**Hand-over note: visit to an aerial film crew**

The crew flies cinema cameras under a multirotor. They need a motorised three-axis camera gimbal that hangs below the aircraft and carries the landing legs for both.

**Camera**
- Payload is up to 6.8 kg. The usual rig weighs about 4 kg.
- The rig's body is 185 mm wide and 172 mm between its top and bottom mounting faces. Each face has a 3/8-16 and a 1/4-20 socket, 50 mm apart fore and aft.
- Lenses change often, so the crew must rebalance by hand, without tools.

**Movement**
- Pan is endless. Roll is 45° each way. Tilt runs from 45° up to straight down.
- Each axis reaches 150°/s.
- The horizon stays level in long turns.
- With the aircraft level, the legs stay out of a 90° lens's picture on every heading.

**On the ground**
- Standing height is at most 550 mm, within an 800 mm square.
- The landed aircraft rests 90 N on the gimbal.
- It stands on a 10° slope and takes firm landings at twice the standing load.

**Aircraft side**
- The aircraft's stud is given: a 38 mm round register and a 15 mm pin with a groove 11 mm in diameter.
- No single slip of the hand may drop the gimbal or the camera.
- Mass without camera is at most 4 kg.

**Power**
- It carries its own supply. The crew's chargers are for 14.8 V lithium packs.
- It runs three hours on a charge.

**Use and supply**
- It works outdoors in dry weather.
- We expect 300 a year.
- The maker is a precision machine shop. It has no composite lay-up, so any such stock must arrive finished to size.

---

**What the loads are**

I allow 3.5 kg for the gimbal. With a 6.8 kg camera and the landed aircraft, the legs carry 10.3 × 9.81 + 90 = 191 N. A firm landing doubles that. In the air the quick release carries about 100 N. The motors should only accelerate and correct, so the camera has to be balanced about all three axes.

**Where the axes cross**

Roll and tilt cross 208 mm above the floor. The farthest corner of the usual rig, the end of its lens rod, swings at √(126² + 134²) = 184 mm, so the camera can tilt while the gimbal stands. The pan flange is 251 mm above the crossing and the quick release adds 38 mm, which makes 497 mm.

The crossing lies 38 mm in front of the pan axis, and the post, controller and batteries behind it balance a 4 kg rig. A 6.8 kg camera adds 2.8 × 38 = 106 kg mm. Sliding the post and all it carries, about 8.9 kg, back by 12 mm cancels that. The post has 15 mm of rearward travel.

**Holding the camera from both sides**

A single tilt arm would be lighter, but 74 N of camera and cage at 156 mm puts 11.5 N m of twist into it. I use a fork: the motor on the right and an idler on the left. The idler's axle floats axially in its bearing, so the two sides don't bind.

The fork hangs from one roll motor behind the camera, which leaves the lens side open. Camera, cage and fork weigh 81 N and act 187 mm from the front bearing. Over a bearing spacing of 35.5 mm that puts 430 N on the rear 6803 and 510 N on the front 6804. Their static ratings are about 0.9 and 2.3 kN.

**Direct drive on every axis**

A geared servo would be smaller, but its backlash shows in the picture whenever the torque reverses. Each axis therefore has the same frameless motor, 50 × 18 mm, rated 0.54 N m with a 1.5 N m peak.

- Balance: 0.54 N m holds a 6.8 kg camera that is 8 mm out of balance.
- Tilt: with a radius of gyration near 90 mm the camera has 0.055 kg m², and the cage adds about 0.008. Rated torque brings them to 150°/s in about 0.3 s.
- Pan: the legs and the rest raise this to roughly 0.16 kg m². Peak torque takes about 0.28 s.
- Heat: 4.4² × 0.8 = 15.5 W at rated torque, which goes into a ribbed aluminium housing.

**Endless pan without a slip ring**

With the batteries above the pan joint, every supply lead would need a slip ring. I put the batteries, controller and pan stator on the camera's side of it and send only the shaft up to the aircraft. No wire crosses the joint. Roll and tilt are limited, so slack loops cross them. A 5 mm pin in an arc slot stops roll at 62°. A dowel in the idler's flange stops tilt at 90° up and 165° down.

**Legs that turn with the camera**

Legs fixed to the aircraft would pass through the picture. Mine are on the pan stage: two on booms swept 30° forward, one at the rear, all splayed 22°. With aircraft and lens level, the nearest foot is about 65° off the lens axis, seen from the tilt axis. With the lens 45° down that falls to about 49°. With the lens 45° up a leg clamp comes to about 40°, inside the lens's 45°. That view must be redrawn from the entrance pupil, farther forward; if a clamp still shows, the booms need less sweep.

The nearest tipping edge is 195 mm from the pan axis. Even with all the weight 600 mm up, it tips only at 18°.

A front foot takes just over a third of the load, 136 N in a firm landing:
- The leg sees 136 × 166 = 22.6 N m, or about 135 MPa.
- The 25 × 23 mm boom sees 42 N m at its outer clamp, or 96 MPa.
- The rear leg loads mainly the left pan tube, 20 × 17 mm, with 43 N m. That tube's half of the moment from camera and fork adds about 9 N m, which makes about 140 MPa. That tube's bonded socket is 22 mm long and is the hardest-worked joint in the landing gear.

**Balancing by hand**

The post slides on the pan tubes, the cage slides 10 mm up or down in its tilt clamps, the carriages slide sideways, and each camera plate slides about 50 mm fore and aft. Knobs would be slow and their force would vary. Fourteen eccentric levers each draw an M3 screw to 500 N instead. Each cam turns in an acetal saddle and stops 0.1 mm past centre.

**Nothing drops from one mistake**

Two opposed catches enter the stud's groove, so pressing one leaves the other engaged. A separate lever clamps the 38 mm register. A sprung pin runs in a closed lane of the lower camera plate, so an open lever doesn't free the camera. Collars on the rear cage tubes stop the cage if its clamps are opened.

**Materials and processes for 300 a year**

- Tubes and legs are carbon, bought to size. The tubes are ground, so they fit closely bored clamps.
- Most motor parts, plugs and collars are turned.
- Clamps, carriages, post and roll bar are milled. Post and bar are 7075 lattices, with inside corners left at cutter radius. The post is 44 mm deep and braced in all four faces.
- The hub plates are 2 mm 7075, laser-cut with reamed dowel holes.
- Battery cages and cases are printed in PA12, which suits their hooks and windows at this volume.
- Only saddles, feet and grommets are moulded: 4,500, 900 and 900 a year.

**Supply, leads and sensing**

Two 14.8 V, 1.3 Ah packs hold 38.5 Wh, so three hours allows an average of 12.8 W. Each pack has its own fuse and ideal diode. An inertial sensor rides on the cage. A satellite receiver with compass corrects the horizon in long turns. Every lead ends in a keyed plug, and 14 ties keep the pull of the loops off the plugs.

**Assembly and service**

Each motor is built aside. The hub with pan tubes and quick release comes first, then the battery cages, and the post with roll motor, bar and controller. The tilt clamps are screwed to the motor and idler while the cage is open and the screws can be reached. The cage is then closed square, the fork tubes are clamped, and the legs and leads follow. Packs slide out to the rear past a latch. A leg comes off with one screw.

**Check against the brief**

- Payload 6.8 kg: the motors hold it once balanced; strength in a firm landing is to be tested.
- Camera fit: met; 172 mm between plates and 217 mm between tilt clamps, for 172 and 185 mm.
- Balancing without tools: met. The rear levers of the tilt clamps open only with the lens turned up.
- Travel: met; endless pan, roll 62°, tilt 90° up and 105° down. The usual rig's focus drive sets the last figure.
- 150°/s: to be tested; the torque allows it.
- Level horizon in turns: to be tested.
- Legs out of picture: to be tested. The feet stay at least 48° off axis against 45°, but the leg clamp at 40°, with the lens 45° up, stays open.
- Height and footprint: met, 497 of 550 mm and about 690 × 670 mm of 800 × 800.
- 10° slope: met, 18°.
- Firm landing: to be tested. The tubes reach 140 MPa, but the carbon's strength isn't specified yet. The roll motor's rear bearing reaches 0.85 kN against about 0.9 kN. That and the rear tube's socket are the weak spots: the bearing must be larger, and the socket's bond stress worked out.
- Mass: met. My target estimate is 3.07 kg; a piece-by-piece sum gives about 3.5 of the 4 kg.
- Three hours: to be tested against 12.8 W, which empties both packs; if the draw leaves no reserve, they must be larger.
- Chargers: 14.8 V matches; whether they take an XT30 lead is to be asked.
- Aircraft stud: bores of 38 and 15.2 mm suit its diameters, but the crew must still give the groove's width and height.
- Single slip: met; with one catch or lever open, another part still holds.
- Dry weather: met. Bearing shields, grommets and narrow gaps are the only seals, so rain is excluded.
- 300 a year in this shop: not shown; all carbon is bought to size, but the machine hours per set aren't worked out.

Two more points stay open. There are no brakes, so the axes swing freely without power: each needs a lock, unless the crew, still to be asked, can do without. Post and roll bar together let the camera sink an estimated 1.2 mm under 80 N, which is still to be measured; a deeper bar would stiffen it.

design.py (build123d, millimetres) builds the pieces and their assembly, and ends with product, the parts list, where each made piece names the folder of its shop programs. Its other words: bodies: what moves as one, the first standing still; joins: how the copies of a body hold; joints: a tree, each at 0 in the pose drawn; holds_by: the pair that keeps a setting, or hand, or load; flexible: thin and springy; stops: copies that meet at the end of a range; springs: their two ends; cables: drawn only; order: each copy with the way it comes from, and how far; show: about six seconds of the product at work; carries: the load of its use; yearly: how many are made in a year; spec: the ratings, loads, sizes and flows of such a product; drives: what moves each axis; tools: tool points with their payload. Part 1 of 3:

FILE: design.py
"""Three-axis cinema gimbal on aerial landing legs, with its camera."""
import math
from collections import defaultdict

from build123d import *


# ---- Axes: pan is the z axis; roll (along y) meets it, and tilt (along x) crosses roll in front of it
AXES_Y, AXES_Z = -38, 208  # the post is set so that all that pans hangs balanced
PAN_FACE_Z = 459  # output flange of each motor
ROLL_FACE_Y = 176  # behind the tilt axis
TILT_FACE_X = 130.5

# ---- Fits and threads
GLUE, SLIP, PRESS, BEARING_PRESS = 0.05, 0.05, 0.02, 0.01  # on the diameter of a bonded, a sliding and a pressed seat
BOND = 0.2  # on the diameter of a carbon tube: a line of 0.1, which glass beads in the epoxy keep
LEAD = 0.3  # lead-in chamfer
DOWEL_D, DOWEL_L = 3, 8
PITCH = {2: 0.4, 2.5: 0.45, 3: 0.5}
CLEAR = {2: 2.2, 2.5: 2.9, 3: 3.4}
CAP_HEADS = {2: (3.8, 1.5), 2.5: (4.5, 2), 3: (5.5, 2.5)}  # ISO 4762: head, key
HEAD_ROOM = 6.2  # round an M3 cap head
BLEND, MID_BLEND, SMALL_BLEND, MILLED_SLIT = 3.2, 2.2, 1.7, 3.4  # inside corners left by a 6, a 4 and a 3 mm cutter, and a slit of the last

# ---- Carbon tubes: outside, inside
BIG_TUBE, BIG_BORE = 25, 23
PAN_TUBE, PAN_BORE = 20, 17
CAGE_TUBE, CAGE_BORE = 15, 13
SLEEVE_R, KEEL_W, KEEL_R, KEY_Y = 14.3, 6, 16.5, 3  # round a 25 mm tube; the keel holds a dowel, so far from the end of the tube, as its key

# ---- Motor, the same on all axes; z = 0 is the output flange and the motor lies below
STATOR_D, STATOR_BORE, STACK, END_TURNS, SLOTS = 50, 35, 18, 4, 24
ROTOR_D, ROTOR_BORE, POLES = 33.8, 26, 28
STATOR_SEAT, ROTOR_TOP = -38, -18
FRONT_BEARING, FRONT_BEARING_Z = (20, 23.8, 28.2, 32, 7), -14  # 6804: bore, inner ring, outer ring, outside, width
REAR_BEARING, REAR_BEARING_Z = (17, 19.9, 23.1, 26, 5), -48.5  # 6803
WAVE_OD, WAVE_ID, WAVE_T, WAVE_HIGH = 25.6, 21.4, 0.3, 1.4
FLANGE_D, FLANGE_T = 33, 5
PILOT_D, PILOT_H = 14, 2
FLANGE_HOLES = [(x, y) for x in (-3.5, 3.5) for y in (-13, 13)]
SHAFT_BORE, SHAFT_FLOOR, SHAFT_END = 12, -44, -52.5
NUT_THREAD, THREAD_RELIEF, RELIEF_D = 16, (-47, -48.5), 14.6  # M16 x 1
HUB_RELIEF, HUB_RELIEF_D = (-20, -38), 22.5
MAGNET_D, MAGNET_H, MAGNET_SUNK = 6, 3, 2
MOTOR_D, STEP_D, RIB_ROOT_D = 64, 51, 53
BELL_TOP, BELL_FACE, HOUSING_TOP, HOUSING_FACE, HOUSING_END = -7, -10.5, -13.5, -40.5, -48.5
BELL_END, BELL_POCKET, CAP_RELIEF = -15, 6.5, 1.5
RIB_START, RIB_PITCH, RIB_GAP, RIB_GAPS = -18.5, 2.5, 1.5, 7
ROOM_D, ROOM_FLOOR, WELL_FLOOR = 48.8, -41, -44  # round the windings
RIM_POCKET_W, RIM_POCKET_ANGLE, RIM_POCKET_FLOOR = 4.4, 30, -17.5  # between the screws, under the end bell
MOUNT_PCD, COVER_PCD, COVER_D, COVER_T = 57, 40, 46, 1.5  # hole circles
LEAD_HOLE_R, LEAD_HOLE_ANGLE, LEAD_HOLE_D, GROMMET_D, GROMMET_LIP = 20.5, 66, 5.5, 6.6, 1  # phase cable
CAP_D, CAP_BORE, CAP_END = 34, 31, -60
ENCODER_D, ENCODER_T, ENCODER_Z, ENCODER_HOLE_X = 29, 1.6, -57, 10.5

# ---- Quick release, on the pan flange. It takes the aircraft's stud: 38 register, 15 pin, 11 groove
RECEIVER_D, NECK_D, BASE_H, RECEIVER_H, RECEIVER_FLOOR = 47, 36, 11, 27, 4.5
STUD_REGISTER, STUD_PIN = 38, 15.2
RECEIVER_PILOT_D, RECEIVER_PILOT_H = 44, 1
COLLAR_H, COLLAR_SCREW_R, SLIT, JAW_ROOT = 12, 28, 1, -4
CATCH_T, CATCH_W, CATCH_WINDOW, CATCH_OFFSET, CATCH_TRAVEL = 2.5, 20.6, 15.6, 2.2, 2.5  # 1.9 deep in the groove, 0.6 clear when pressed
HOOK_BACK, HOOK_TIP, SHOULDER = -10.5, (-2.5, -7.4), (16, 19)
BUTTON_W, BUTTON_END, CATCH_PLAY = 10, 27, 0.2
SPRING_D, SPRING_WIRE, SPRING_FITTED, SPRING_FREE = 2.5, 0.3, 12.5, 16

# ---- Toggle: an eccentric lever on a barrel nut draws an M3 screw; z = 0 is the face that its acetal saddle lies on
LEVER_W, LEVER_SLOT, CAM_R, CAM_THROW, PAST_CENTRE, BARREL_D = 12, 1.55, 4.5, 0.6, 0.1, 5  # shut, the end of the slot lies on the screw
SADDLE_L, SADDLE_H, SADDLE_FLOOR, SADDLE_R, SADDLE_HOLE = 7.6, 2, 0.8, 5, 4.2
CAM_Z = SADDLE_FLOOR + CAM_R
BARREL_Z = CAM_Z + CAM_THROW
TOGGLE_REACH = 7.5  # of the screw beyond that face
EAR_T = 12.5  # both ears of a slit clamp and the slit

# ---- Hub and landing gear
BOOM_Z, BOOM_SWEEP, BOOM_ROOT, BOOM_END = 433.5, 30, 38, 236
HUB_GAP, PLATE_T, PLATE_ARM_W, PLATE_ARM_END = BELL_FACE - HOUSING_FACE, 2, 40, 87
BOOM_CLAMPS, CLAMP_W, CLAMP_PITCH, CLAMP_WAIST, CLAMP_GAP = (48, 82), 8, 31, 7, 0.5  # the halves close round the boom, so that it stays round
LEG_R, LEG_SPLAY, LEG_OFFSET, REAR_LEG_Y = 216, 22, 20.5, 254
LEG_THICK, LEG_CHORD, LEG_WALL = 14, 20, 1
SHANK_D, SOCKET_W, SOCKET_LOW, SOCKET_HIGH, SOCKET_SCREW = 12, 16, -20, 22, (31, -8)
LEG_SLEEVE, LEG_EARS, LEG_EAR_Z, LEG_EAR_T = (-21, 20), (-15, 14), -18, 12
LEG_WINDOWS, LEG_WINDOW_W, LEG_WINDOW_LOW, LEG_WINDOW_FLOOR = (-7, 6), 7, -8, 3  # they leave three bands
LEG_PAD, LEG_PAD_FACE = (36, 31), 14.5  # carries the socket
SHANK_L, SHOULDER_T, TENON, FOOT_T, FOOT_TENON, SPIGOT_BORE = 28, 2, 26, 5, 8, 9
PLUG_T, PLUG_WALL = 4, 1

# ---- Pan arm and post
PAN_TUBE_X, PAN_TUBE_Z, PAN_TUBE_Y = 24, 447, (49, 230)
ROOT_Y, ROOT_W, ROOT_PAD = (35, 47, 53, 71), 45, 8  # front, rings, end of web, rear
ROOT_SCREWS, ROOT_DOWELS = ([(s * x, 41) for s in (-1, 1)] for x in (19, 13))  # the dowels take the rear leg's moment into the plates
COUPLER_D, COUPLER_SOCKET, COUPLER_COLLAR, COUPLER_SPIGOT, COUPLER_BORE = 24, 26, 2, 24, 19.5
COUPLER_SCREWS, COUPLER_SCREW_R, COUPLER_EAR_T, COUPLER_SAW = (-22, -13), 16, 10, (40, 29, -11)  # the saw's diameter and where it stops
POST_DEPTH, POST_WEB, POST_CHORD, POST_RIM, POST_RIM_SLOPE = 44, 4, 4.5, 2.5, (-22, 20)
RAIL_T, BRACE_T, SIDE_BRACE_T, POST_RING_R = 2.2, 1.6, 3, 11.8
POST_Y = AXES_Y + ROLL_FACE_Y - BELL_FACE - POST_WEB
POST_NODES = [(24, 22), (22.5, 52), (19.5, 98), (15.5, 150), (23, 222), (23.2, 229)]  # rail's centre line above the roll axis
POST_BAYS = (23, 52, 98, 150, 185, 219)  # crossed braces in its sides
POST_TOGGLE_X, POST_EAR_T, POST_EAR_W = 40.5, 17.5, 14  # the ears lift each lever over its ring, out of the packs' way
STOP_R, STOP_PIN_D, STOP_PIN_L, STOP_PIN_SEAT, STOP_ANGLE = 36.5, 5, 20, 10, 62
MODULE, RADIO_AT, RADIO_TAB = (20, 8, 20), (-36, 175), 8  # the radio and the satellite receiver

# ---- Batteries and controller
PACK, PACK_X, PACK_Y, PACK_PLAY = (35, 72, 28), 63.5, 45, 0.75
CAGE_WALL, GUARD_DROP, PACK_RING_Y, PACK_SCREW_Z = 2, 35, (76, 90), -20  # all behind the guard loop
LATCH_W, LATCH_T, LATCH_ROOT, LATCH_CATCH, LATCH_RAMP, TRAY_LIP, TRAY_LEAD = 22, 3, (68, 77), 3, 9, 6, 1.2  # the barb stands so far below the top of the pack
PACK_SOCKET, PACK_SOCKET_Y = (10.2, 12, 5.2), 80  # XT30U-M
BOARD, BOARD_Z, BOARD_HOLE_D, BOARD_HOLES = (100, 66, 1.6), 8, 3.2, [(x, y) for x in (-46, 46) for y in (-29, 29)]
CASE_WALL, CASE_FLOOR, CASE_H, CASE_Z, LID_SEAT, LAMP_AT = 1.6, 2, 20, 68, 13.6, (15, -20)
LUG_X, LUG_W, LUG_T, LUG_TIE_Z, USB_DROP = 44, 7, 4, 6, 2.5  # the leads that cross the roll joint are tied to two lugs of the case
PORTS = {  # round the board: the way that its edge looks, its place along that edge, the window's width and height
    "pan motor": (90, 0, 15, 7), "roll motor": (0, -10, 15, 7), "tilt motor": (180, 10, 15, 7), "left pack": (90, -32, 12, 7), "right pack": (90, 32, 12, 7),
    "pan encoder": (90, 17, 9, 5.5), "roll encoder": (270, 24, 9, 5.5), "tilt encoder": (270, -35, 9, 5.5), "sensor": (270, 35, 9, 5.5), "radio": (90, -17, 9, 5.5),
    "satellite receiver": (180, -16, 9, 5.5), "usb": (270, -21, 12, 5.5), "switch": (0, 14, 16, 6)}
PHASES, PACK_WIRE, SIGNALS = 3.5, 2, 1.8  # 3 x 0.5 mm2 in a braid; 0.75 mm2; 4 x 0.05 mm2 in a sleeve
PLUGS = {  # type, width, height, length, each lead's place and diameter. Only what stands out of the socket is drawn, not the nose that holds in it
    "Pack plug": ("XT30U-F", 10.2, 5.2, 7, (-2.5, 2.5), PACK_WIRE), "Motor plug": ("MR30-FB", 11.2, 5.2, 7, (0,), PHASES),
    "Data lead plug": ("JST GHR-04V-S", 6.2, 4.2, 4, (0,), SIGNALS), "Sensor plug": ("JST SHR-04V-S-B", 6.8, 2.8, 3, (0,), SIGNALS)}
SOCKET_AXIS, SMALL_SOCKET_AXIS, ENCODER_SOCKET_Y, SENSOR_SOCKET_Y = 2.6, 1.5, 13, -6.7  # above the board; the mouths
TIE_W, TIE_T, TIE_HEAD, TIE_TAIL = 2.5, 1, (3.6, 5, 4.7), 8  # cable tie 2.5 x 160
FORK_TIES_Y, PAN_TIE_Y, PACK_TIE_Y, POST_TIE_Z, SIDE_TIE_Z = (80, 128), 102, 112, 167, -65

# ---- Roll fork
FORK_X, IDLER_NOSE = 156, -18
BAR_DEPTH, BAR_HUB, BAR_HUB_D, BAR_LIP, BAR_LIP_D = 28, 7.5, 38, 1.5, 22  # each fork tube stops on a lip
BAR_CHORD, BAR_RIB, BAR_RING = 1.6, 1.7, 2
BAR_OUTLINE = [(66, 40, 60), (126, 28.9, 12), (150, 11.8), (150, -9), (95, -9, 60), (16, -18, 30)]  # right half
BAR_RIBS = [(0, 0), (50, 39), (88, -10), (127, 27)]  # a zigzag as deep as the chords, so that the bar doesn't twist
BAR_SCREWS_Y, BAR_SCREW_Z, BAR_EAR = (-8, -22), 20, (-7, 5, 24)  # ear: inner face, outer face, top
MOUNT_T, MOUNT_SOCKET = 4, (35, 38, 60)  # front, floor, mouth
IDLER_BEARING, IDLER_W, IDLER_GAP, IDLER_FLOAT, AXLE_BORE = (10, 12.9, 16.1, 19, 5), 24, 1, 0.8, 7  # 6800
IDLER_EAR, IDLER_SCREW_Z = (3, 15.5, 23), 18.5
TILT_UP, TILT_DOWN, TILT_STOP_R, TILT_STOP_OUT, TILT_STOP_TRACK = -90, 165, 13.5, 3.5, 3.5  # a dowel in the idler's flange runs round the nose of its housing

# ---- Cage
CAGE_X, CAGE_Z, PAIR_Y = 118, 116, 15  # spacing of a pair
SIDE_TUBE, CAGE_PLUG_T, CAGE_PLUG_D = (-125, 127), 2.5, 17  # no corner passes the heads of the plugs
STOP_COLLAR_Z, STOP_COLLAR_H = 22.5, 6  # on the rear tubes: the cage slides 10 up and down, clear of the pan motor and the roll bar
CAP_L, CAP_R, CAP_FACE, CAP_HOLE, SPLIT = 18, 9.5, 6.5, 7, 0.5
CORNER_R, CORNER_SEAT, CORNER_FLOOR, CORNER_END = 9, 11, 9.5, 26
TILT_CLAMP_H, TILT_SLEEVE_H, TILT_SPINE_W = 34, 20, 15.6
TILT_EAR_H, TILT_TOGGLE_Y, TILT_SEAT = 12, 38.5, 5  # the levers swing out past the motor
LOW_CARRIAGE_X, TOP_CARRIAGE_X, LOW_DECK, TOP_DECK, TOP_COLUMN = -2, -52, 12, 32, (-14, 7)
LOW_TOGGLES, CARRIAGE_W, WAY_LEAD = (-20, 0, 20), 48, 2  # width and lead-in
JAW_T, JAW_L, JAW_HEEL, JAW_BACK, JAW_RELIEF = 4, 24, 9, 11, 0.5
LIFT_SPRING_D, LIFT_SPRING_WIRE, LIFT_SPRING_FITTED, LIFT_SPRING_FREE, LIFT_POCKET_D = 4.6, 0.4, 5.5, 8, 5.1  # under each jaw and the safety pin
DOVETAIL_W, DOVETAIL_H, DOVETAIL_ANGLE, DOVETAIL_X = 26, 4.5, 60, -17.5
CAMERA_PLATE_L, CAMERA_PLATE_T, CAMERA_PLATE_Y, RAMP_ANGLE = 100, 8, -10, 30
CAMERA_SCREW_Y, CAMERA_SCREW_SEAT, CAMERA_SCREW_HEAD, CAMERA_SCREW_OUT = 25, 5, 13, 4.5  # ISO 1222: the screws stand 4.5 out of the plate
PLATE_SLOT, PLATE_SLOT_W = (10, 37), 9.8  # each takes either screw, 20 to 74 apart
LANE_X, LANE_Y, LANE_W, LANE_DEEP = -7.5, (-41, 9.5), 5.4, 2.3  # closed at both ends: the safety pin lets the plate slide 50 and no further
SAFETY_NOSE, SAFETY_D, SAFETY_BOSS, SAFETY_Y, SAFETY_OUT, SAFETY_TRAVEL, SAFETY_FLOOR = 5, 6.4, 9.6, -30.5, 2, 2.3, 1
KNOB_D, KNOB_T, KNOB_H, KNOB_NECK, KNOB_SCREW = 12, 2.5, 7.5, 6, 10  # DIN 464 M3
THREE_EIGHTHS, QUARTER = 9.525, 6.35  # camera threads 3/8-16 and 1/4-20
SENSOR_BOARD, SENSOR_AT, SENSOR_HOLE_X, SENSOR_HOLE_D = (30, 15, 1), (13.5, 9.5), 10.5, 2.7
SENSOR_WALL, SENSOR_BOARD_Z, SENSOR_H = 1.2, 2.5, 8.2

# ---- Camera package, from the crossing of the axes
CAMERA, CAMERA_AT, LENS_Z = (125, 166, 143), (-19.5, 23, -8.5), -11
LENS_D, LENS_FRONT = 82, -145

UP = (Align.CENTER, Align.CENTER, Align.MIN)
X, Y, Z = Vector(1, 0, 0), Vector(0, 1, 0), Vector(0, 0, 1)
SIDES = (-1, 1)
HANDS = {-1: "Left", 1: "Right"}


def polar(r, angle):
    return r * math.cos(math.radians(angle)), r * math.sin(math.radians(angle))


MOUNT_HOLES = [polar(MOUNT_PCD / 2, 45 + 90 * k) for k in range(4)]
COVER_HOLES = [polar(COVER_PCD / 2, 45 + 90 * k) for k in range(4)]
LEAD_HOLE = polar(LEAD_HOLE_R, LEAD_HOLE_ANGLE)
BOOM_ANGLES = (180 + BOOM_SWEEP, -BOOM_SWEEP)
CASE_SCREWS = [(s * (x - 1), z) for x, z in POST_NODES[1:3] for s in SIDES]
FLANK = 1 / math.tan(math.radians(DOVETAIL_ANGLE))


# ---- Features that many pieces have

def outline(*corners):
    """A polygon; a third number rounds that corner."""
    face = Face(Wire.make_polygon([c[:2] for c in corners]))
    for x, y, r in (c for c in corners if len(c) == 3):
        face = face.fillet_2d(r, [face.vertices().sort_by_distance((x, y, 0))[0]])
    return face if face.normal_at().Z > 0 else -face


def both_sides(*half):
    """Corners at +x, then their mirror images."""
    return [*half, *[(-c[0], *c[1:]) for c in reversed(half) if c[0]]]


def inside_corners(sketch):
    """The vertices at which a sketch's material wraps more than half way round."""
    filled = lambda v: sum(any(f.is_inside(v.center() + Vector(polar(0.05, 15 * k + 7))) for f in sketch.faces()) for k in range(24))
    return [v for v in sketch.vertices() if filled(v) > 12]


def windows(room, ribs, thickness, corner):
    """What ribs between pairs of points leave of a room, with the corners that the cutter leaves."""
    for a, b in ((Vector(a), Vector(b)) for a, b in ribs):
        half = (b - a).normalized().cross(Z) * thickness / 2
        room = Compound(room.faces()) - outline(*[(p.X, p.Y) for p in (a - half, b - half, b + half, a + half)])
    rims = [face.outer_wire() for face in room.faces() if 2 * face.area / face.outer_wire().length > corner]
    return [Face(rim.offset_2d(-corner).offset_2d(corner)) for rim in rims]


def crossed(one, other):
    """Braces from each point of two rows to the next of the other."""
    return [*zip(one, other[1:]), *zip(other, one[1:])]


def turned(*corners):
    """A lathe profile as (radius, z), from (diameter, z); a third number chamfers that corner."""
    plain, points = [Vector(c[0] / 2, c[1]) for c in corners], []
    for k, (corner, p) in enumerate(zip(corners, plain)):
        near = plain[k - 1], plain[(k + 1) % len(plain)]
        points += [p + (q - p).normalized() * corner[2] for q in near] if len(corner) == 3 else [p]
    return [(p.X, p.Y) for p in points]


def spin(profile):
    revolve(Plane.XZ * outline(*profile), Axis.Z)


def hole(at, along, d, depth, lead=0):
    with Locations(Plane(Vector(at), z_dir=along)):
        Cylinder(d / 2, depth, align=UP, mode=Mode.SUBTRACT)
        if lead:
            Cone(d / 2 + lead, d / 2, lead, align=UP, mode=Mode.SUBTRACT)


def blind_thread(at, along, d, depth):
    hole(at, along, d, depth)
    hole(at, along, d - PITCH[d], depth + 2 * PITCH[d])


def block(x, y, z, mode=Mode.ADD, r=0, about=Axis.Z):
    """A box between limits, its edges along one axis rounded."""
    box = Solid.make_box(abs(x[1] - x[0]), abs(y[1] - y[0]), abs(z[1] - z[0]), Plane((min(x), min(y), min(z))))
    add(box.fillet(r, box.edges().filter_by(about)) if r else box, mode=mode)


def peg(at, along, d, length):
    with Locations(Plane(Vector(at), z_dir=along)):
        Cylinder(d / 2, length, align=UP)


def span(size, centre=0):
    return centre - size / 2, centre + size / 2


def across_y(y):
    """Sketch plane with x and z as its axes; a positive extrusion runs toward -y."""
    return Plane.XZ.offset(-y)


# ---- Motor

FRONT_TOP = FRONT_BEARING_Z + FRONT_BEARING[4]
REAR_TOP = REAR_BEARING_Z + REAR_BEARING[4]
ROTOR_END = ROTOR_TOP - STACK - 4
FRONT_SEAT, REAR_SEAT = FRONT_BEARING[0] + BEARING_PRESS, REAR_BEARING[0] + BEARING_PRESS  # k5
OUTPUT_FLANGE = [(PILOT_D, PILOT_H, LEAD), (PILOT_D, 0), (FLANGE_D, 0, LEAD), (FLANGE_D, -FLANGE_T, LEAD)]
SHAFT = turned((0, SHAFT_FLOOR), (SHAFT_BORE, SHAFT_FLOOR), (SHAFT_BORE, PILOT_H), *OUTPUT_FLANGE, (23, -FLANGE_T), (23, FRONT_TOP), (FRONT_SEAT, FRONT_TOP),
               (FRONT_SEAT, FRONT_BEARING_Z + 0.5, LEAD), (REAR_SEAT, FRONT_BEARING_Z + 0.5), (REAR_SEAT, THREAD_RELIEF[0]), *[(RELIEF_D, z) for z in THREAD_RELIEF],
               (NUT_THREAD, THREAD_RELIEF[1]), (NUT_THREAD, SHAFT_END, 0.7), (MAGNET_D + GLUE, SHAFT_END), (MAGNET_D + GLUE, SHAFT_END + MAGNET_SUNK), (0, SHAFT_END + MAGNET_SUNK))
ROTOR_HUB = turned((REAR_BEARING[0] + GLUE, FRONT_BEARING_Z, LEAD), (23, FRONT_BEARING_Z), (23, ROTOR_TOP + 1.5), (29, ROTOR_TOP + 1.5), (29, ROTOR_TOP), (ROTOR_BORE - GLUE, ROTOR_TOP),
                   (ROTOR_BORE - GLUE, ROTOR_END, 0.5), (19.6, ROTOR_END), (19.6, REAR_TOP), (REAR_BEARING[0] + GLUE, REAR_TOP),
                   (REAR_BEARING[0] + GLUE, HUB_RELIEF[1]), (HUB_RELIEF_D, HUB_RELIEF[1]), (HUB_RELIEF_D, HUB_RELIEF[0]), (REAR_BEARING[0] + GLUE, HUB_RELIEF[0]))
BELL = turned((FRONT_BEARING[3], BELL_TOP, LEAD), (STEP_D, BELL_TOP, 0.5), (STEP_D, BELL_FACE), (MOTOR_D, BELL_FACE, 0.5), (MOTOR_D, HOUSING_TOP), (STATOR_D, HOUSING_TOP),
              (STATOR_D, BELL_END, LEAD), (29, BELL_END), (29, FRONT_BEARING_Z), (FRONT_BEARING[3], FRONT_BEARING_Z))
RIB_GROOVES = [(RIB_START - k * RIB_PITCH, RIB_START - k * RIB_PITCH - RIB_GAP) for k in range(RIB_GAPS)]
HOUSING = turned((STATOR_D + GLUE, HOUSING_TOP, LEAD), (MOTOR_D, HOUSING_TOP),
                 *[c for a, b in RIB_GROOVES for c in ((MOTOR_D, a), (RIB_ROOT_D, a), (RIB_ROOT_D, b), (MOTOR_D, b))],
                 (MOTOR_D, HOUSING_FACE, 0.5), (STEP_D, HOUSING_FACE), (STEP_D, HOUSING_END, 1.5), (CAP_BORE - 0.1, HOUSING_END), (CAP_BORE - 0.1, HOUSING_END - 1, LEAD),
                 (REAR_BEARING[3], HOUSING_END - 1, LEAD), (REAR_BEARING[3], REAR_TOP + WAVE_HIGH), (21.2, REAR_TOP + WAVE_HIGH), (21.2, ROOM_FLOOR),
                 (ROOM_D, ROOM_FLOOR), (ROOM_D, STATOR_SEAT), (STATOR_D + GLUE, STATOR_SEAT))
CAP = turned((CAP_BORE, HOUSING_END, LEAD), (COVER_D, HOUSING_END), (COVER_D, HOUSING_END - COVER_T), (CAP_D, HOUSING_END - COVER_T), (CAP_D, CAP_END, 1.2), (0, CAP_END),
             (0, ENCODER_Z), (CAP_BORE, ENCODER_Z))


def make_motor_shaft():
    with BuildPart() as shaft:
        spin(SHAFT)
        for x, y in FLANGE_HOLES:
            hole((x, y, 0), -Z, 3, FLANGE_T)
    return shaft.part


def make_rotor_hub():
    with BuildPart() as hub:  # carries the magnet ring and spaces the inner rings
        spin(ROTOR_HUB)
    return hub.part


def make_end_bell():
    with BuildPart() as bell:
        spin(BELL)
        with BuildSketch(Plane.XY.offset(BELL_END)):  # pockets for lightness
            for k in range(4):
                SlotArc(Edge.make_circle(20.5, start_angle=90 * k - 22, end_angle=90 * k + 22), 5.6)
        extrude(amount=BELL_POCKET, mode=Mode.SUBTRACT)
        for x, y in MOUNT_HOLES:
            hole((x, y, BELL_FACE), -Z, CLEAR[3], BELL_FACE - HOUSING_TOP)
        for x, y in COVER_HOLES:
            hole((x, y, BELL_TOP), -Z, 2.5, BELL_TOP - BELL_END)
    return bell.part


def make_bearing_retainer():
    with BuildPart() as ring:
        with BuildSketch():
            Circle(COVER_D / 2)
            Circle(FRONT_BEARING[2] / 2 + 0.4, mode=Mode.SUBTRACT)
            with Locations(COVER_HOLES):
                Circle(CLEAR[2.5] / 2, mode=Mode.SUBTRACT)
        extrude(amount=COVER_T)
    return ring.part


def make_motor_housing():
    with BuildPart() as housing:
        spin(HOUSING)
        with BuildSketch(Plane.XY.offset(ROOM_FLOOR)):  # well for the end turns
            Circle(ROOM_D / 2)
            Circle(15, mode=Mode.SUBTRACT)
        extrude(amount=WELL_FLOOR - ROOM_FLOOR, mode=Mode.SUBTRACT)
        with BuildSketch(Plane.XY.offset(HOUSING_TOP)):  # pockets for lightness
            for k in range(4):
                SlotArc(Edge.make_circle(MOUNT_PCD / 2, start_angle=90 * k - RIM_POCKET_ANGLE, end_angle=90 * k + RIM_POCKET_ANGLE), RIM_POCKET_W)
        extrude(amount=RIM_POCKET_FLOOR - HOUSING_TOP, mode=Mode.SUBTRACT)
        for x, y in MOUNT_HOLES:  # drilled through the ribs, tapped from each end
            hole((x, y, HOUSING_TOP), -Z, 3 - PITCH[3], HOUSING_TOP - HOUSING_FACE)
            hole((x, y, HOUSING_TOP), -Z, 3, 6.5)
            hole((x, y, HOUSING_FACE), Z, 3, 7)
        for x, y in COVER_HOLES:
            hole((x, y, HOUSING_END), Z, 2.5, WELL_FLOOR - HOUSING_END)
        hole((*LEAD_HOLE, HOUSING_END), Z, LEAD_HOLE_D, WELL_FLOOR - HOUSING_END)
    return housing.part


def make_encoder_cap():
    with BuildPart() as cap:
        spin(CAP)
        with BuildSketch(Plane.XY.offset(ENCODER_Z)) as relief:  # under the board, between its two seats
            Circle(CAP_BORE / 2 - 0.5)
            with Locations([(s * (ENCODER_HOLE_X + 2.5), 0) for s in SIDES]):
                SlotOverall(10, 5, mode=Mode.SUBTRACT)
            fillet([v for v in relief.vertices() if abs(v.X) > CAP_BORE / 2 - 1], SMALL_BLEND)
        extrude(amount=-CAP_RELIEF, mode=Mode.SUBTRACT)
        block(span(PLUGS["Sensor plug"][1] + 0.4), (CAP_BORE / 2 - 2.5, COVER_D), (HOUSING_END, ENCODER_Z + ENCODER_T), Mode.SUBTRACT)  # encoder plug
        with BuildSketch(Plane.XY.offset(HOUSING_END)):  # phase cable
            with Locations(polar(LEAD_HOLE_R + 3, LEAD_HOLE_ANGLE)):
                SlotCenterToCenter(6, GROMMET_D + 0.2, rotation=LEAD_HOLE_ANGLE)
        extrude(amount=-COVER_T, mode=Mode.SUBTRACT)
        for x, y in COVER_HOLES:
            hole((x, y, HOUSING_END), -Z, CLEAR[2.5], COVER_T)
        for s in SIDES:
            hole((s * ENCODER_HOLE_X, 0, ENCODER_Z), -Z, 2, ENCODER_Z - CAP_END)
    return cap.part


def make_encoder_board():
    with BuildPart() as board:
        Cylinder(ENCODER_D / 2, ENCODER_T, align=UP)
        for s in SIDES:
            hole((s * ENCODER_HOLE_X, 0, 0), Z, CLEAR[2], ENCODER_T)
    return board.part


def make_stator_stack():
    with BuildPart() as stack:
        with BuildSketch():
            Circle(STATOR_D / 2)
            Circle(STATOR_BORE / 2, mode=Mode.SUBTRACT)
            with PolarLocations(STATOR_BORE / 2, SLOTS):
                Rectangle(2.4, 1.2, mode=Mode.SUBTRACT)  # slot mouths
        extrude(amount=STACK)
    return stack.part


def make_stator_windings():
    with BuildPart() as windings:
        for root, tip in ((0, -END_TURNS), (STACK, STACK + END_TURNS)):
            spin(turned((37.6, root), (46.8, root), (46.8, tip, 1.2), (37.6, tip, 1.2)))
        with BuildSketch(Plane.XY.offset(-END_TURNS)) as gaps:  # between the coils
            with PolarLocations(21, SLOTS):
                Rectangle(7, 0.8)
        extrude(amount=3, mode=Mode.SUBTRACT)
        extrude(Pos(0, 0, STACK + 2 * END_TURNS) * gaps.sketch, amount=-3, mode=Mode.SUBTRACT)
    return windings.part


def make_magnet_ring():
    with BuildPart() as rotor:
        with BuildSketch():
            Circle(ROTOR_D / 2)
            Circle(ROTOR_BORE / 2, mode=Mode.SUBTRACT)
            with PolarLocations(ROTOR_D / 2, POLES):
                Rectangle(4, 0.5, mode=Mode.SUBTRACT)  # between the magnets
        extrude(amount=ROTOR_TOP - ROTOR_END)
    return rotor.part


def make_inner_ring(bearing):
    bore, inner, _, _, width = bearing
    with BuildPart() as ring:
        spin(turned((bore, 0, LEAD), (inner, 0), (inner, width), (bore, width, LEAD)))
    return ring.part


def make_outer_ring(bearing):
    _, inner, race, outside, width = bearing
    with BuildPart() as ring:  # with its balls and shields
        spin(turned((race, 0), (outside, 0, LEAD), (outside, width, LEAD), (race, width), (race, width - LEAD), (inner + 0.06, width - LEAD), (inner + 0.06, LEAD), (race, LEAD)))
    return ring.part


def make_wave_washer():
    wave = (WAVE_HIGH - WAVE_T) / 2
    rim = lambda d: Edge.make_spline([(*polar(d / 2, a), wave + wave * math.cos(math.radians(3 * a))) for a in range(0, 360, 10)], periodic=True)
    with BuildPart() as washer:
        extrude(Face.make_surface_from_curves(rim(WAVE_ID), rim(WAVE_OD)), amount=WAVE_T, dir=Z)
    return washer.part


def make_lock_nut():
    with BuildPart() as nut:
        spin(turned((NUT_THREAD, 0, 0.2), (20, 0), (20, 3, LEAD), (NUT_THREAD, 3, 0.2)))
        with Locations((0, 0, 1.8)), PolarLocations(9, 4):
            Box(4, 2, 1.2, align=UP, mode=Mode.SUBTRACT)
    return nut.part


def make_grommet():
    wall = WELL_FLOOR - HOUSING_END
    with BuildPart() as grommet:  # no stock grommet takes so thick a wall
        spin(turned((PHASES, -GROMMET_LIP), (GROMMET_D, -GROMMET_LIP, 0.4), (GROMMET_D, 0), (LEAD_HOLE_D, 0), (LEAD_HOLE_D, wall), (GROMMET_D, wall),
                    (GROMMET_D, wall + GROMMET_LIP, 0.4), (PHASES, wall + GROMMET_LIP)))
    return grommet.part


def make_encoder_magnet():
    with BuildPart() as magnet:
        spin(turned((0, 0), (MAGNET_D, 0, 0.15), (MAGNET_D, MAGNET_H, 0.15), (0, MAGNET_H)))
    return magnet.part


# ---- Quick release

CHANNEL_TOP, CHANNEL_DEEP = BASE_H - RECEIVER_PILOT_H, CATCH_T + CATCH_PLAY
RECEIVER_BASE = turned((PILOT_D + GLUE, 0, LEAD), (NECK_D, 0), (NECK_D, 2), (RECEIVER_D, 4.5), (RECEIVER_D, BASE_H, LEAD), (RECEIVER_PILOT_D + SLIP, BASE_H, LEAD),
                       (RECEIVER_PILOT_D + SLIP, CHANNEL_TOP), (STUD_PIN, CHANNEL_TOP), (STUD_PIN, 4), (PILOT_D + GLUE, 4))
SPRING_SEAT = SPRING_FITTED - HOOK_BACK
COLLAR_SCREW_Z = RECEIVER_H - COLLAR_H / 2


def catch_channel():
    """Room for both catches, which lie in one plane, each the other turned half round. Its steps are their stops."""
    wide, narrow, home = CATCH_W / 2 + CATCH_PLAY, BUTTON_W / 2 + CATCH_PLAY, CATCH_TRAVEL - HOOK_BACK
    half = [(home, -wide, MID_BLEND), (home, -narrow), (BUTTON_END, -narrow), (BUTTON_END, narrow), (SHOULDER[1], narrow), (SHOULDER[1], wide, MID_BLEND)]
    return outline(*half, *[(-c[0], -c[1], *c[2:]) for c in half])


def make_receiver_base():
    with BuildPart() as base:
        spin(RECEIVER_BASE)
        extrude(Pos(0, 0, CHANNEL_TOP - CHANNEL_DEEP) * catch_channel(), amount=BASE_H, mode=Mode.SUBTRACT)
        for x, y in FLANGE_HOLES:
            hole((x, y, 0), Z, CLEAR[3], BASE_H)
    return base.part


def make_receiver():
    collar = RECEIVER_H - COLLAR_H
    with BuildPart() as receiver:
        Cylinder(RECEIVER_D / 2, collar, align=UP)
        with BuildSketch(Plane.XY.offset(collar)) as top:
            Circle(RECEIVER_D / 2)
            add(outline(*both_sides((EAR_T / 2, 0), (EAR_T / 2, -COLLAR_SCREW_R - 4.5, 2))))
            fillet(inside_corners(top.sketch_local), 2.2)
        extrude(amount=COLLAR_H)
        hole((0, 0, RECEIVER_H), -Z, STUD_REGISTER, RECEIVER_H - RECEIVER_FLOOR, 0.8)
        peg((0, 0, 0), -Z, RECEIVER_PILOT_D, RECEIVER_PILOT_H)
        hole((0, 0, RECEIVER_FLOOR), -Z, STUD_PIN, BASE_H)
        block(span(60), (-40, JAW_ROOT), (collar - SLIT, collar), Mode.SUBTRACT)  # frees the jaws of the collar
        block(span(SLIT), (-40, -15), (collar, RECEIVER_H), Mode.SUBTRACT)
        hole((EAR_T / 2, -COLLAR_SCREW_R, COLLAR_SCREW_Z), -X, CLEAR[3], EAR_T)
        for x, y in FLANGE_HOLES:
            hole((x, y, RECEIVER_FLOOR), -Z, CLEAR[3], BASE_H)
    return receiver.part


def make_release_button():
    arm, edge, button = CATCH_WINDOW / 2, CATCH_W / 2, BUTTON_W / 2
    with BuildPart() as catch:  # its hook stands in the far side of the stud's groove; the stud's cone pushes it aside
        with BuildSketch():
            add(outline((HOOK_BACK, HOOK_TIP[1], 1), HOOK_TIP, (HOOK_TIP[0], 0), (CATCH_OFFSET, 0), (CATCH_OFFSET, arm), (SHOULDER[0], arm), (SHOULDER[0], -button), (BUTTON_END, -button, 2.5),
                        (BUTTON_END, button, 2.5), (SHOULDER[1], button), (SHOULDER[1], edge, MID_BLEND), (HOOK_BACK, edge, MID_BLEND)))
            with Locations((CATCH_OFFSET, 0)):
                Circle(arm, mode=Mode.SUBTRACT)
            with Locations((SPRING_SEAT, 0)):  # the spring stands between here and the other catch's hook
                Rectangle(SPRING_FITTED, SPRING_D + CATCH_PLAY, align=(Align.MAX, Align.CENTER), mode=Mode.SUBTRACT)
        extrude(amount=CATCH_T)
    return catch.part


def make_spring(d, wire, length):
    with BuildPart() as spring:
        Cylinder(d / 2, length, align=UP)
        hole((0, 0, 0), Z, d - 2 * wire, length)
    return spring.part


# ---- Toggles

def cam_lever(handle, blend=0):
    with BuildPart() as lever:
        with BuildSketch(Plane.XZ) as side:
            with Locations((-PAST_CENTRE, CAM_Z)):
                Circle(CAM_R)
            add(handle)
            if blend:
                fillet([v for v in inside_corners(side.sketch_local) if v.Y < CAM_Z + CAM_R - 1], blend)
        extrude(amount=LEVER_W / 2, both=True)
        hole((0, -LEVER_W / 2, BARREL_Z), Y, BARREL_D, LEVER_W)
        block((-6, LEVER_SLOT), span(CLEAR[3]), (-1, 12), Mode.SUBTRACT)  # the screw swings in here
    return lever.part


def make_toggle_lever():
    top = CAM_Z + CAM_R
    return cam_lever(outline((-PAST_CENTRE, top), (16, top, 14), (25, 5.2, 1), (24, 3, 1), (15.5, top - 2.4, 11.6), (-PAST_CENTRE, top - 2.4)), BLEND)


def make_lock_lever():
    with BuildSketch() as handle:  # wraps round the collar
        add(outline((-1.9, 9.3), (14.5, 16.2), (16.7, 12.6), (3.9, 3.6), (0, 3.6)))
        with Locations((COLLAR_SCREW_R, -EAR_T / 2)):
            SlotArc(Edge.make_circle(RECEIVER_D / 2 + 1.35, start_angle=20, end_angle=121), 2.7)
            Circle(RECEIVER_D / 2, mode=Mode.SUBTRACT)
    return cam_lever(handle.sketch)


def make_cam_saddle():
    with BuildPart() as saddle:  # the cam turns in it, and never rubs on aluminium
        block(span(SADDLE_L), span(LEVER_W), (0, SADDLE_H))
        hole((0, -LEVER_W / 2, SADDLE_FLOOR + SADDLE_R), Y, 2 * SADDLE_R, LEVER_W)
        hole((0, 0, 0), Z, SADDLE_HOLE, SADDLE_H)
    return saddle.part


BARREL = turned((0, -LEVER_W / 2), (BARREL_D - 2 * SLIP, -LEVER_W / 2, LEAD), (BARREL_D - 2 * SLIP, LEVER_W / 2, LEAD), (0, LEVER_W / 2))


def make_barrel_nut():
    with BuildPart() as barrel:
        spin(BARREL)
        hole((-BARREL_D / 2, 0, 0), X, 3, BARREL_D)
    return barrel.part


# ---- Hub and landing gear

def make_hub_plate():
    with BuildPart() as plate:
        with BuildSketch() as plan:
            Circle(MOTOR_D / 2 + 1.5)
            for angle in BOOM_ANGLES:
                add(Rot(0, 0, angle) * outline((0, -PLATE_ARM_W / 2), (PLATE_ARM_END, -PLATE_ARM_W / 2, 4), (PLATE_ARM_END, PLATE_ARM_W / 2, 4), (0, PLATE_ARM_W / 2)))
            add(outline(*both_sides((24, 0), (ROOT_W / 2 + 1, ROOT_Y[1] - 0.5, 4))))
            fillet(inside_corners(plan.sketch_local), 5)
            Circle(STEP_D / 2 + 0.1, mode=Mode.SUBTRACT)
            for angle in BOOM_ANGLES:
                with Locations(Rot(0, 0, angle)):
                    with Locations((sum(BOOM_CLAMPS) / 2, 0)):
                        RectangleRounded(24, 28, 5, mode=Mode.SUBTRACT)
                    with Locations([(r, s * CLAMP_PITCH / 2) for r in BOOM_CLAMPS for s in SIDES]):
                        Circle(CLEAR[3] / 2, mode=Mode.SUBTRACT)
            with Locations(ROOT_SCREWS):
                Circle(CLEAR[3] / 2, mode=Mode.SUBTRACT)
            with Locations(ROOT_DOWELS):
                Circle((DOWEL_D + PRESS) / 2, mode=Mode.SUBTRACT)
            with PolarLocations(STEP_D / 2, 4, 45):  # the motor's screws stand in notches of the bore
                SlotCenterToCenter(MOUNT_PCD - STEP_D, CLEAR[3], mode=Mode.SUBTRACT)
        extrude(amount=PLATE_T)
    return plate.part


def make_boom_clamp():
    with BuildPart() as clamp:  # one half; the boom runs along x
        with BuildSketch(Plane.YZ):
            add(outline(*both_sides((CLAMP_PITCH / 2 - 0.5, CLAMP_GAP / 2), (CLAMP_PITCH / 2 + 3.2, CLAMP_WAIST, 4), (CLAMP_PITCH / 2 + 3.2, HUB_GAP / 2, 1))))
            Circle(BIG_TUBE / 2, mode=Mode.SUBTRACT)
        extrude(amount=CLAMP_W / 2, both=True)
        for s in SIDES:
            hole((0, s * CLAMP_PITCH / 2, HUB_GAP / 2), -Z, CLEAR[3], HUB_GAP / 2)
    return clamp.part


def make_tube(outside, inside, length):
    with BuildPart() as tube:
        Cylinder(outside / 2, length, align=UP)
        hole((0, 0, 0), Z, inside, length)
    return tube.part


def plug_profile(outside, inside, head, edge):
    spigot, bore = inside - BOND, inside - BOND - 2 * PLUG_WALL
    return turned((0, head), (outside, head, edge), (outside, 0), (spigot, 0), (spigot, -6, LEAD), (bore, -6), (bore, head - PLUG_WALL), (0, head - PLUG_WALL))


BOOM_PLUG = plug_profile(BIG_TUBE, BIG_BORE, PLUG_T, 1.5)
CAGE_PLUG = plug_profile(CAGE_PLUG_D, CAGE_BORE, CAGE_PLUG_T, 1.5)


def make_boom_plug():
    with BuildPart() as plug:
        spin(BOOM_PLUG)
    return plug.part


def make_cage_plug():
    with BuildPart() as plug:
        spin(CAGE_PLUG)
    return plug.part


LEG_AXIS = Pos(0, LEG_OFFSET, 0) * Rot(0, -LEG_SPLAY, 0)  # in the leg clamp, z up the leg


def make_leg_clamp():
    back, face, tip = LEG_OFFSET - SOCKET_W / 2, LEG_OFFSET + SOCKET_W / 2, SOCKET_SCREW[0] + 4
    leg = Plane(LEG_AXIS)
    with BuildPart() as clamp:  # the boom runs along x; the leg passes beside it
        with BuildSketch(Plane.YZ.offset(LEG_SLEEVE[0])) as section:
            Circle(SLEEVE_R)
            add(outline(*both_sides((LEG_EAR_T / 2, 0), (LEG_EAR_T / 2, LEG_EAR_Z - 4))))
            fillet(inside_corners(section.sketch_local), BLEND)
        extrude(amount=LEG_SLEEVE[1] - LEG_SLEEVE[0])
        with BuildSketch(Plane.YZ) as pad:
            Circle(SLEEVE_R)
            with Locations(((back + LEG_PAD_FACE) / 2, 0)):
                Rectangle(LEG_PAD_FACE - back, LEG_PAD[1])
            fillet(inside_corners(pad.sketch_local), BLEND)
        extrude(amount=LEG_PAD[0] / 2, both=True)
        with BuildSketch(Plane.XZ):  # leaves the two ears
            add(outline((LEG_EARS[0] + 5, -30), (LEG_EARS[0] + 5, -SLEEVE_R, BLEND), (LEG_EARS[1] - 5, -SLEEVE_R, BLEND), (LEG_EARS[1] - 5, -30)))
            for ear, s in zip(LEG_EARS, SIDES):
                add(outline((ear, LEG_EAR_Z - 4), (ear + 6 * s, LEG_EAR_Z + 1), (ear + 12 * s, LEG_EAR_Z + 1), (ear + 12 * s, -30), (ear, -30)))
        extrude(amount=LEG_EAR_T, both=True, mode=Mode.SUBTRACT)
        with BuildSketch(across_y(back)) as socket:
            add(Rot(0, 0, LEG_SPLAY) * outline(*both_sides((SOCKET_W / 2, SOCKET_LOW, 1), (SOCKET_W / 2, SOCKET_HIGH, 6))))
        extrude(amount=back - face)
        with BuildSketch(across_y(back)) as root:
            add(socket.sketch_local)
            Rectangle(*LEG_PAD)
            fillet(inside_corners(root.sketch_local), BLEND)
        extrude(amount=back - LEG_PAD_FACE)
        with BuildSketch(across_y(face)):
            add(Rot(0, 0, LEG_SPLAY) * outline(*both_sides((LEG_EAR_T / 2, SOCKET_SCREW[1] - 5, 1), (LEG_EAR_T / 2, SOCKET_SCREW[1] + 5, 1))))
        extrude(amount=face - tip)
        with BuildSketch(across_y(tip)):  # slit of the socket
            add(Rot(0, 0, LEG_SPLAY) * Pos(0, -8) * SlotOverall(36, 2.4, rotation=90, mode=Mode.PRIVATE))
        extrude(amount=tip - LEG_OFFSET - 5, mode=Mode.SUBTRACT)
        hole(leg.from_local_coords((0, 0, SOCKET_LOW)), leg.z_dir, SHANK_D, SOCKET_HIGH - SOCKET_LOW)
        for x in LEG_WINDOWS:
            block(span(LEG_WINDOW_W, x), (-SLEEVE_R, LEG_WINDOW_FLOOR), (LEG_WINDOW_LOW, 2 * SLEEVE_R), Mode.SUBTRACT, BLEND, Axis.Y)
        ear = leg.from_local_coords((-LEG_EAR_T / 2, SOCKET_SCREW[0] - LEG_OFFSET, SOCKET_SCREW[1]))
        hole(ear, leg.x_dir, CLEAR[3], LEG_EAR_T / 2)
        hole(ear, leg.x_dir, 3, LEG_EAR_T)
        hole((LEG_SLEEVE[0], 0, 0), X, BIG_TUBE, 50, LEAD)
        block(span(60), span(SLIT), (-30, -10), Mode.SUBTRACT)
        for x in LEG_EARS:
            hole((x, -LEG_EAR_T / 2, LEG_EAR_Z), Y, CLEAR[3], LEG_EAR_T / 2)
            hole((x, -LEG_EAR_T / 2, LEG_EAR_Z), Y, 3, LEG_EAR_T)
    return clamp.part


def streamline(inset=0):
    """Section of the leg, its chord along the flight path."""
    with BuildSketch() as section:
        Ellipse(LEG_THICK / 2 - inset, LEG_CHORD / 2 - inset)
    return section.sketch


def leg_length(top, heading):
    """Of the carbon, so that the foot stands on the floor."""
    heel = math.hypot(LEG_THICK / 2 * polar(1, heading)[0], LEG_CHORD / 2 * polar(1, heading)[1])
    down, out = polar(1, LEG_SPLAY)
    return round((top - heel * out) / down + SOCKET_LOW - SHOULDER_T - FOOT_T, 1)


FRONT_LEG, REAR_LEG = leg_length(BOOM_Z, BOOM_SWEEP), leg_length(PAN_TUBE_Z, 90)


def make_leg(length):
    with BuildPart() as leg:
        extrude(streamline(), amount=-length)
        extrude(streamline(LEG_WALL), amount=-length, mode=Mode.SUBTRACT)
    return leg.part


LEG_SPIGOT = turned((SPIGOT_BORE, SHANK_L), (SHANK_D - SLIP, SHANK_L, 0.5), (SHANK_D - SLIP, 0), (LEG_CHORD + 1, 0), (LEG_CHORD + 1, -SHOULDER_T - TENON), (SPIGOT_BORE, -SHOULDER_T - TENON))


def make_leg_spigot():
    with BuildPart() as spigot:  # round in the clamp, so that each leg can be set to the flight path
        spin(LEG_SPIGOT)
        with BuildSketch():
            Circle(LEG_CHORD)
            add(streamline(), mode=Mode.SUBTRACT)
        extrude(amount=-SHOULDER_T, mode=Mode.SUBTRACT)
        with BuildSketch(Plane.XY.offset(-SHOULDER_T)):
            Circle(LEG_CHORD)
            add(streamline(LEG_WALL + BOND / 2), mode=Mode.SUBTRACT)
        extrude(amount=-TENON, mode=Mode.SUBTRACT)
    return spigot.part


def make_foot():
    with BuildPart() as foot:
        extrude(streamline(), amount=-FOOT_T)
        extrude(streamline(LEG_WALL + BOND / 2), amount=FOOT_TENON)
        extrude(Pos(0, 0, -1) * streamline(4), amount=FOOT_TENON + 1, mode=Mode.SUBTRACT)
    return foot.part


# ---- Pan arm

def make_root_block():
    front, rings, web_end, rear = ROOT_Y
    tubes = [(s * PAN_TUBE_X, PAN_TUBE_Z - BOOM_Z) for s in SIDES]
    with BuildPart() as root:  # between the hub plates, behind the motor
        block(span(ROOT_W), (front, rings), span(HUB_GAP))
        with BuildSketch(across_y(rings)) as web:
            Rectangle(ROOT_W, HUB_GAP)
            with Locations(tubes):
                Circle(PAN_TUBE / 2 + 2.2)
            fillet(inside_corners(web.sketch_local), BLEND)
        extrude(amount=rings - web_end)
        with BuildSketch(across_y(web_end)):
            with Locations(tubes):
                Circle(PAN_TUBE / 2 + 2.2)
        extrude(amount=web_end - rear)
        block(span(18), (front, web_end), span(HUB_GAP - 6), Mode.SUBTRACT, BLEND, Axis.Y)
        block(span(ROOT_W - 3), (front, rings), span(HUB_GAP - 2 * ROOT_PAD), Mode.SUBTRACT, BLEND, Axis.Y)
        for x, z in tubes:
            hole((x, rear, z), -Y, PAN_TUBE + BOND, rear - PAN_TUBE_Y[0], LEAD)
        for d, spots in ((3, ROOT_SCREWS), (DOWEL_D - PRESS, ROOT_DOWELS)):
            for x, y in spots:
                hole((x, y, -HUB_GAP / 2), Z, d, HUB_GAP)
    return root.part


def make_extension_coupler():
    saw, *stop = COUPLER_SAW
    with BuildPart() as coupler:  # clamps round the left pan tube, and is the post's rear stop; the carbon extension is bonded on its spigot
        with BuildSketch(Plane.XY.offset(-COUPLER_SOCKET)) as section:
            Circle(COUPLER_D / 2)
            add(outline(*both_sides((COUPLER_EAR_T / 2, 0), (COUPLER_EAR_T / 2, COUPLER_SCREW_R + 3.5, 1))))
            fillet(inside_corners(section.sketch_local), BLEND)
        extrude(amount=COUPLER_SOCKET + COUPLER_SCREWS[1] + 4)
        peg((0, 0, -COUPLER_SOCKET), Z, COUPLER_D, COUPLER_SOCKET + COUPLER_COLLAR)
        peg((0, 0, COUPLER_COLLAR), Z, BIG_BORE - BOND, COUPLER_SPIGOT)
        hole((0, 0, -COUPLER_SOCKET), Z, PAN_TUBE, COUPLER_SOCKET, LEAD)
        hole((0, 0, 0), Z, PAN_BORE, COUPLER_COLLAR)
        hole((0, 0, COUPLER_COLLAR + COUPLER_SPIGOT), -Z, COUPLER_BORE, COUPLER_SPIGOT)
        with BuildSketch(Plane.YZ):
            SlotCenterPoint((stop[0], -saw), stop, saw)
        extrude(amount=SLIT / 2, both=True, mode=Mode.SUBTRACT)
        for z in COUPLER_SCREWS:
            hole((COUPLER_EAR_T / 2, COUPLER_SCREW_R, z), -X, CLEAR[3], COUPLER_EAR_T / 2)
            hole((COUPLER_EAR_T / 2, COUPLER_SCREW_R, z), -X, 3, COUPLER_EAR_T)
    return coupler.part


POST_HEAD = PAN_TUBE_Z - AXES_Z

def make_post():
    tubes = [(s * PAN_TUBE_X, POST_HEAD) for s in SIDES]
    rails = [[(s * x, z) for x, z in POST_NODES] for s in SIDES]
    chords = [[(y, z) for z in POST_BAYS] for y in span(POST_DEPTH - POST_CHORD, POST_DEPTH / 2)]
    stop_arc = Edge.make_circle(STOP_R, start_angle=270 - STOP_ANGLE, end_angle=270 + STOP_ANGLE)
    ring, (low, high) = MOTOR_D / 2 + 0.5, POST_RIM_SLOPE
    with BuildPart() as post:  # a box lattice, braced in all four faces; origin on the roll axis, in the front face
        with BuildSketch(Plane.XZ) as frame:
            Circle(ring + POST_RIM)
            for rail in rails:
                add(outline(*[(x + RAIL_T / 2, z) for x, z in rail], *[(x - RAIL_T / 2, z) for x, z in reversed(rail)]))
            with Locations(CASE_SCREWS):
                Circle(3.1)
            with Locations(tubes):
                Circle(POST_RING_R)
            with Locations((0, POST_HEAD)):
                Rectangle(2 * PAN_TUBE_X, BRACE_T)
            fillet(inside_corners(frame.sketch_local), BLEND)
            solid = Face(frame.face().outer_wire())
            room = Face(frame.face().inner_wires()[0])
            add(room)
            add(windows(room, crossed(*[rail[1:-1] for rail in rails]) + [((0, ring + 1), rail[1]) for rail in rails], BRACE_T, BLEND), mode=Mode.SUBTRACT)
        extrude(amount=-POST_DEPTH)
        hole((0, POST_WEB, 0), Y, 2 * ring, POST_DEPTH)
        with BuildSketch(Plane.YZ):
            room = outline(*[(y, POST_BAYS[k]) for y, k in ((POST_CHORD, 0), (POST_DEPTH - POST_CHORD, 0), (POST_DEPTH - POST_CHORD, -1), (POST_CHORD, -1))])
            add(windows(room, crossed(*chords), SIDE_BRACE_T, BLEND))
            add(outline((POST_WEB, -MOTOR_D), (POST_WEB, low, 2 * BLEND), (POST_DEPTH, high), (POST_DEPTH, -MOTOR_D)))  # the rim round the motor runs out
        extrude(amount=MOTOR_D, both=True, mode=Mode.SUBTRACT)
        with BuildSketch(Plane.XZ) as front:  # the track of the roll stop and the radio's tab
            add(solid)
            SlotArc(stop_arc, STOP_PIN_D + 6)
            tab = (RADIO_AT[0] + MODULE[0] / 2 - RADIO_TAB, RADIO_AT[1] - MODULE[2] / 2)
            add(outline((0, tab[1]), (0, tab[1] + RADIO_TAB), (tab[0], tab[1] + RADIO_TAB, 2), (*tab, 2)))
            fillet(inside_corners(front.sketch_local), BLEND)
            add(solid, mode=Mode.SUBTRACT)
        extrude(amount=-POST_WEB)
        with BuildSketch(across_y(POST_DEPTH / 2)) as ears:
            with Locations(tubes):
                Circle(POST_RING_R)
            for s in SIDES:
                tip, (under, over) = s * (POST_TOGGLE_X + 4.5), span(POST_EAR_T, POST_HEAD)
                add(outline((s * PAN_TUBE_X, under), (tip, under, 2), (tip, over, 0.5), (s * PAN_TUBE_X, over)))
            fillet(inside_corners(ears.sketch_local), BLEND)
        extrude(amount=POST_EAR_W / 2, both=True)
        with BuildSketch(Plane.XZ):
            Circle((STEP_D + GLUE) / 2)
            SlotArc(stop_arc, STOP_PIN_D + 0.6)
            with Locations(MOUNT_HOLES):
                Circle(CLEAR[3] / 2)
        extrude(amount=-POST_WEB, mode=Mode.SUBTRACT)
        for x, z in CASE_SCREWS:
            hole((x, POST_DEPTH, z), -Y, 3, POST_DEPTH / 2)
        for s in SIDES:
            hole((s * PAN_TUBE_X, 0, POST_HEAD), Y, PAN_TUBE, POST_DEPTH, LEAD)
            block((s * PAN_TUBE_X, s * MOTOR_D), (0, POST_DEPTH), span(MILLED_SLIT, POST_HEAD), Mode.SUBTRACT)
            hole((s * POST_TOGGLE_X, POST_DEPTH / 2, POST_HEAD + POST_EAR_T / 2), -Z, CLEAR[3], POST_EAR_T)
    return post.part


def make_module():
    with BuildPart() as module:
        block(span(MODULE[0]), (0, MODULE[1]), span(MODULE[2]), r=1.5, about=Axis.Y)
    return module.part


# ---- Batteries and controller

def make_battery():
    with BuildPart() as pack:
        block(span(PACK[0]), (0, PACK[1]), span(PACK[2]), r=3, about=Axis.Y)
    return pack.part


PACK_SOCKET_Z = -PACK[2] / 2 - PACK_PLAY - CAGE_WALL - PACK_SOCKET[2] / 2 - 0.1


def make_right_battery_cage():
    inner_x, inner_z = span(PACK[0] + 2 * PACK_PLAY, PACK_X), span(PACK[2] + 2 * PACK_PLAY)
    outer_x, outer_z = (inner_x[0] - CAGE_WALL, inner_x[1] + CAGE_WALL), (inner_z[0] - CAGE_WALL, inner_z[1] + CAGE_WALL)
    front, back = PACK_Y - 3, PACK_Y + PACK[1] + PACK_PLAY
    mouth, roof, socket_y = back + LATCH_RAMP, inner_z[1], (PACK_SOCKET_Y, PACK_SOCKET_Y + PACK_SOCKET[1])
    with BuildPart() as cage:  # z = 0 on the pan tubes
        block(outer_x, (front, mouth), outer_z, r=5, about=Axis.Y)
        block(outer_x, (PACK_RING_Y[1], mouth), (inner_z[0] + TRAY_LIP, outer_z[1]), Mode.SUBTRACT)  # leaves a tray under the latch
        block((outer_x[0] - 1, outer_x[1] + 1), (front, front + 7), (-GUARD_DROP, 0), r=6, about=Axis.Y)  # guard loop
        block(inner_x, (front, front + 7), (4 - GUARD_DROP, outer_z[0] - 3), Mode.SUBTRACT, 3, Axis.Y)
        block(span(100, PACK_X), (front + 11, PACK_RING_Y[0] - 2), span(19), Mode.SUBTRACT, 4, Axis.X)
        for y, z in (((front + 11, LATCH_ROOT[0] - 1), 20), ((front + 11, PACK_RING_Y[0]), -20), ((socket_y[1] + 3, back - 5), -20)):
            block(span(25, PACK_X), y, (0, z), Mode.SUBTRACT, 4)
        peg((PAN_TUBE_X, PACK_RING_Y[0], 0), Y, PAN_TUBE + 6, PACK_RING_Y[1] - PACK_RING_Y[0])
        block((PAN_TUBE_X, inner_x[0]), PACK_RING_Y, (1, 7))
        block(span(11, PAN_TUBE_X), PACK_RING_Y, (PACK_SCREW_Z - 4.5, 0), r=3, about=Axis.X)
        block(span(PACK_SOCKET[0] + 3.4, PACK_X), socket_y, span(PACK_SOCKET[2] + 3.4, PACK_SOCKET_Z), r=1.5, about=Axis.Y)  # holds the socket for the pack's own lead
        block(span(PACK_SOCKET[0] + 0.2, PACK_X), socket_y, span(PACK_SOCKET[2] + 0.2, PACK_SOCKET_Z), Mode.SUBTRACT)
        block(inner_x, (PACK_Y, mouth), inner_z, Mode.SUBTRACT, 3, Axis.Y)
        block(span(26, PACK_X), (front, PACK_Y), span(20), Mode.SUBTRACT, 4, Axis.Y)  # a finger pushes the pack out
        with BuildSketch(across_y(mouth)), Locations((PACK_X, 0)):  # lead-in
            RectangleRounded(PACK[0] + 2 * (PACK_PLAY + TRAY_LEAD), PACK[2] + 2 * (PACK_PLAY + TRAY_LEAD), 3 + TRAY_LEAD)
        extrude(amount=4, taper=20, mode=Mode.SUBTRACT)
        block(span(LATCH_W + 2, PACK_X), (LATCH_ROOT[1], mouth), (0, outer_z[1]), Mode.SUBTRACT)
        with BuildSketch(Plane.YZ.offset(PACK_X - LATCH_W / 2)):  # latch
            tip = PACK[2] / 2 - PACK_PLAY - LATCH_CATCH
            add(outline((LATCH_ROOT[0], roof), (back, roof), (back, tip), (back + 1, tip), (mouth, roof + 0.5), (mouth, roof + LATCH_T), (LATCH_ROOT[0], roof + LATCH_T)))
        extrude(amount=LATCH_W)
        hole((PAN_TUBE_X, PACK_RING_Y[0], 0), Y, PAN_TUBE, 20, 0.5)
        block(span(1.6, PAN_TUBE_X), PACK_RING_Y, (-30, 0), Mode.SUBTRACT)
        hole((PAN_TUBE_X - 6, sum(PACK_RING_Y) / 2, PACK_SCREW_Z), X, CLEAR[3], 12)
    return cage.part


def make_pack_socket():
    with BuildPart() as socket:  # z points out of its mouth
        block(span(PACK_SOCKET[0]), span(PACK_SOCKET[2]), (-PACK_SOCKET[1], 0))
        chamfer(socket.edges().filter_by(Axis.Z).group_by(Axis.X)[0], PACK_SOCKET[2] / 4)
        for x in PLUGS["Pack plug"][4]:
            hole((x, 0, 0), -Z, PACK_WIRE, PACK_SOCKET[1])
    return socket.part


def make_left_battery_cage():
    with BuildPart() as cage:
        add(make_right_battery_cage())
        mirror(about=Plane.YZ, mode=Mode.REPLACE)
    return cage.part


BOARD_TOP = BOARD_Z + BOARD[2]
CASE_IN = (BOARD[0] + 1, BOARD[1] + 1)
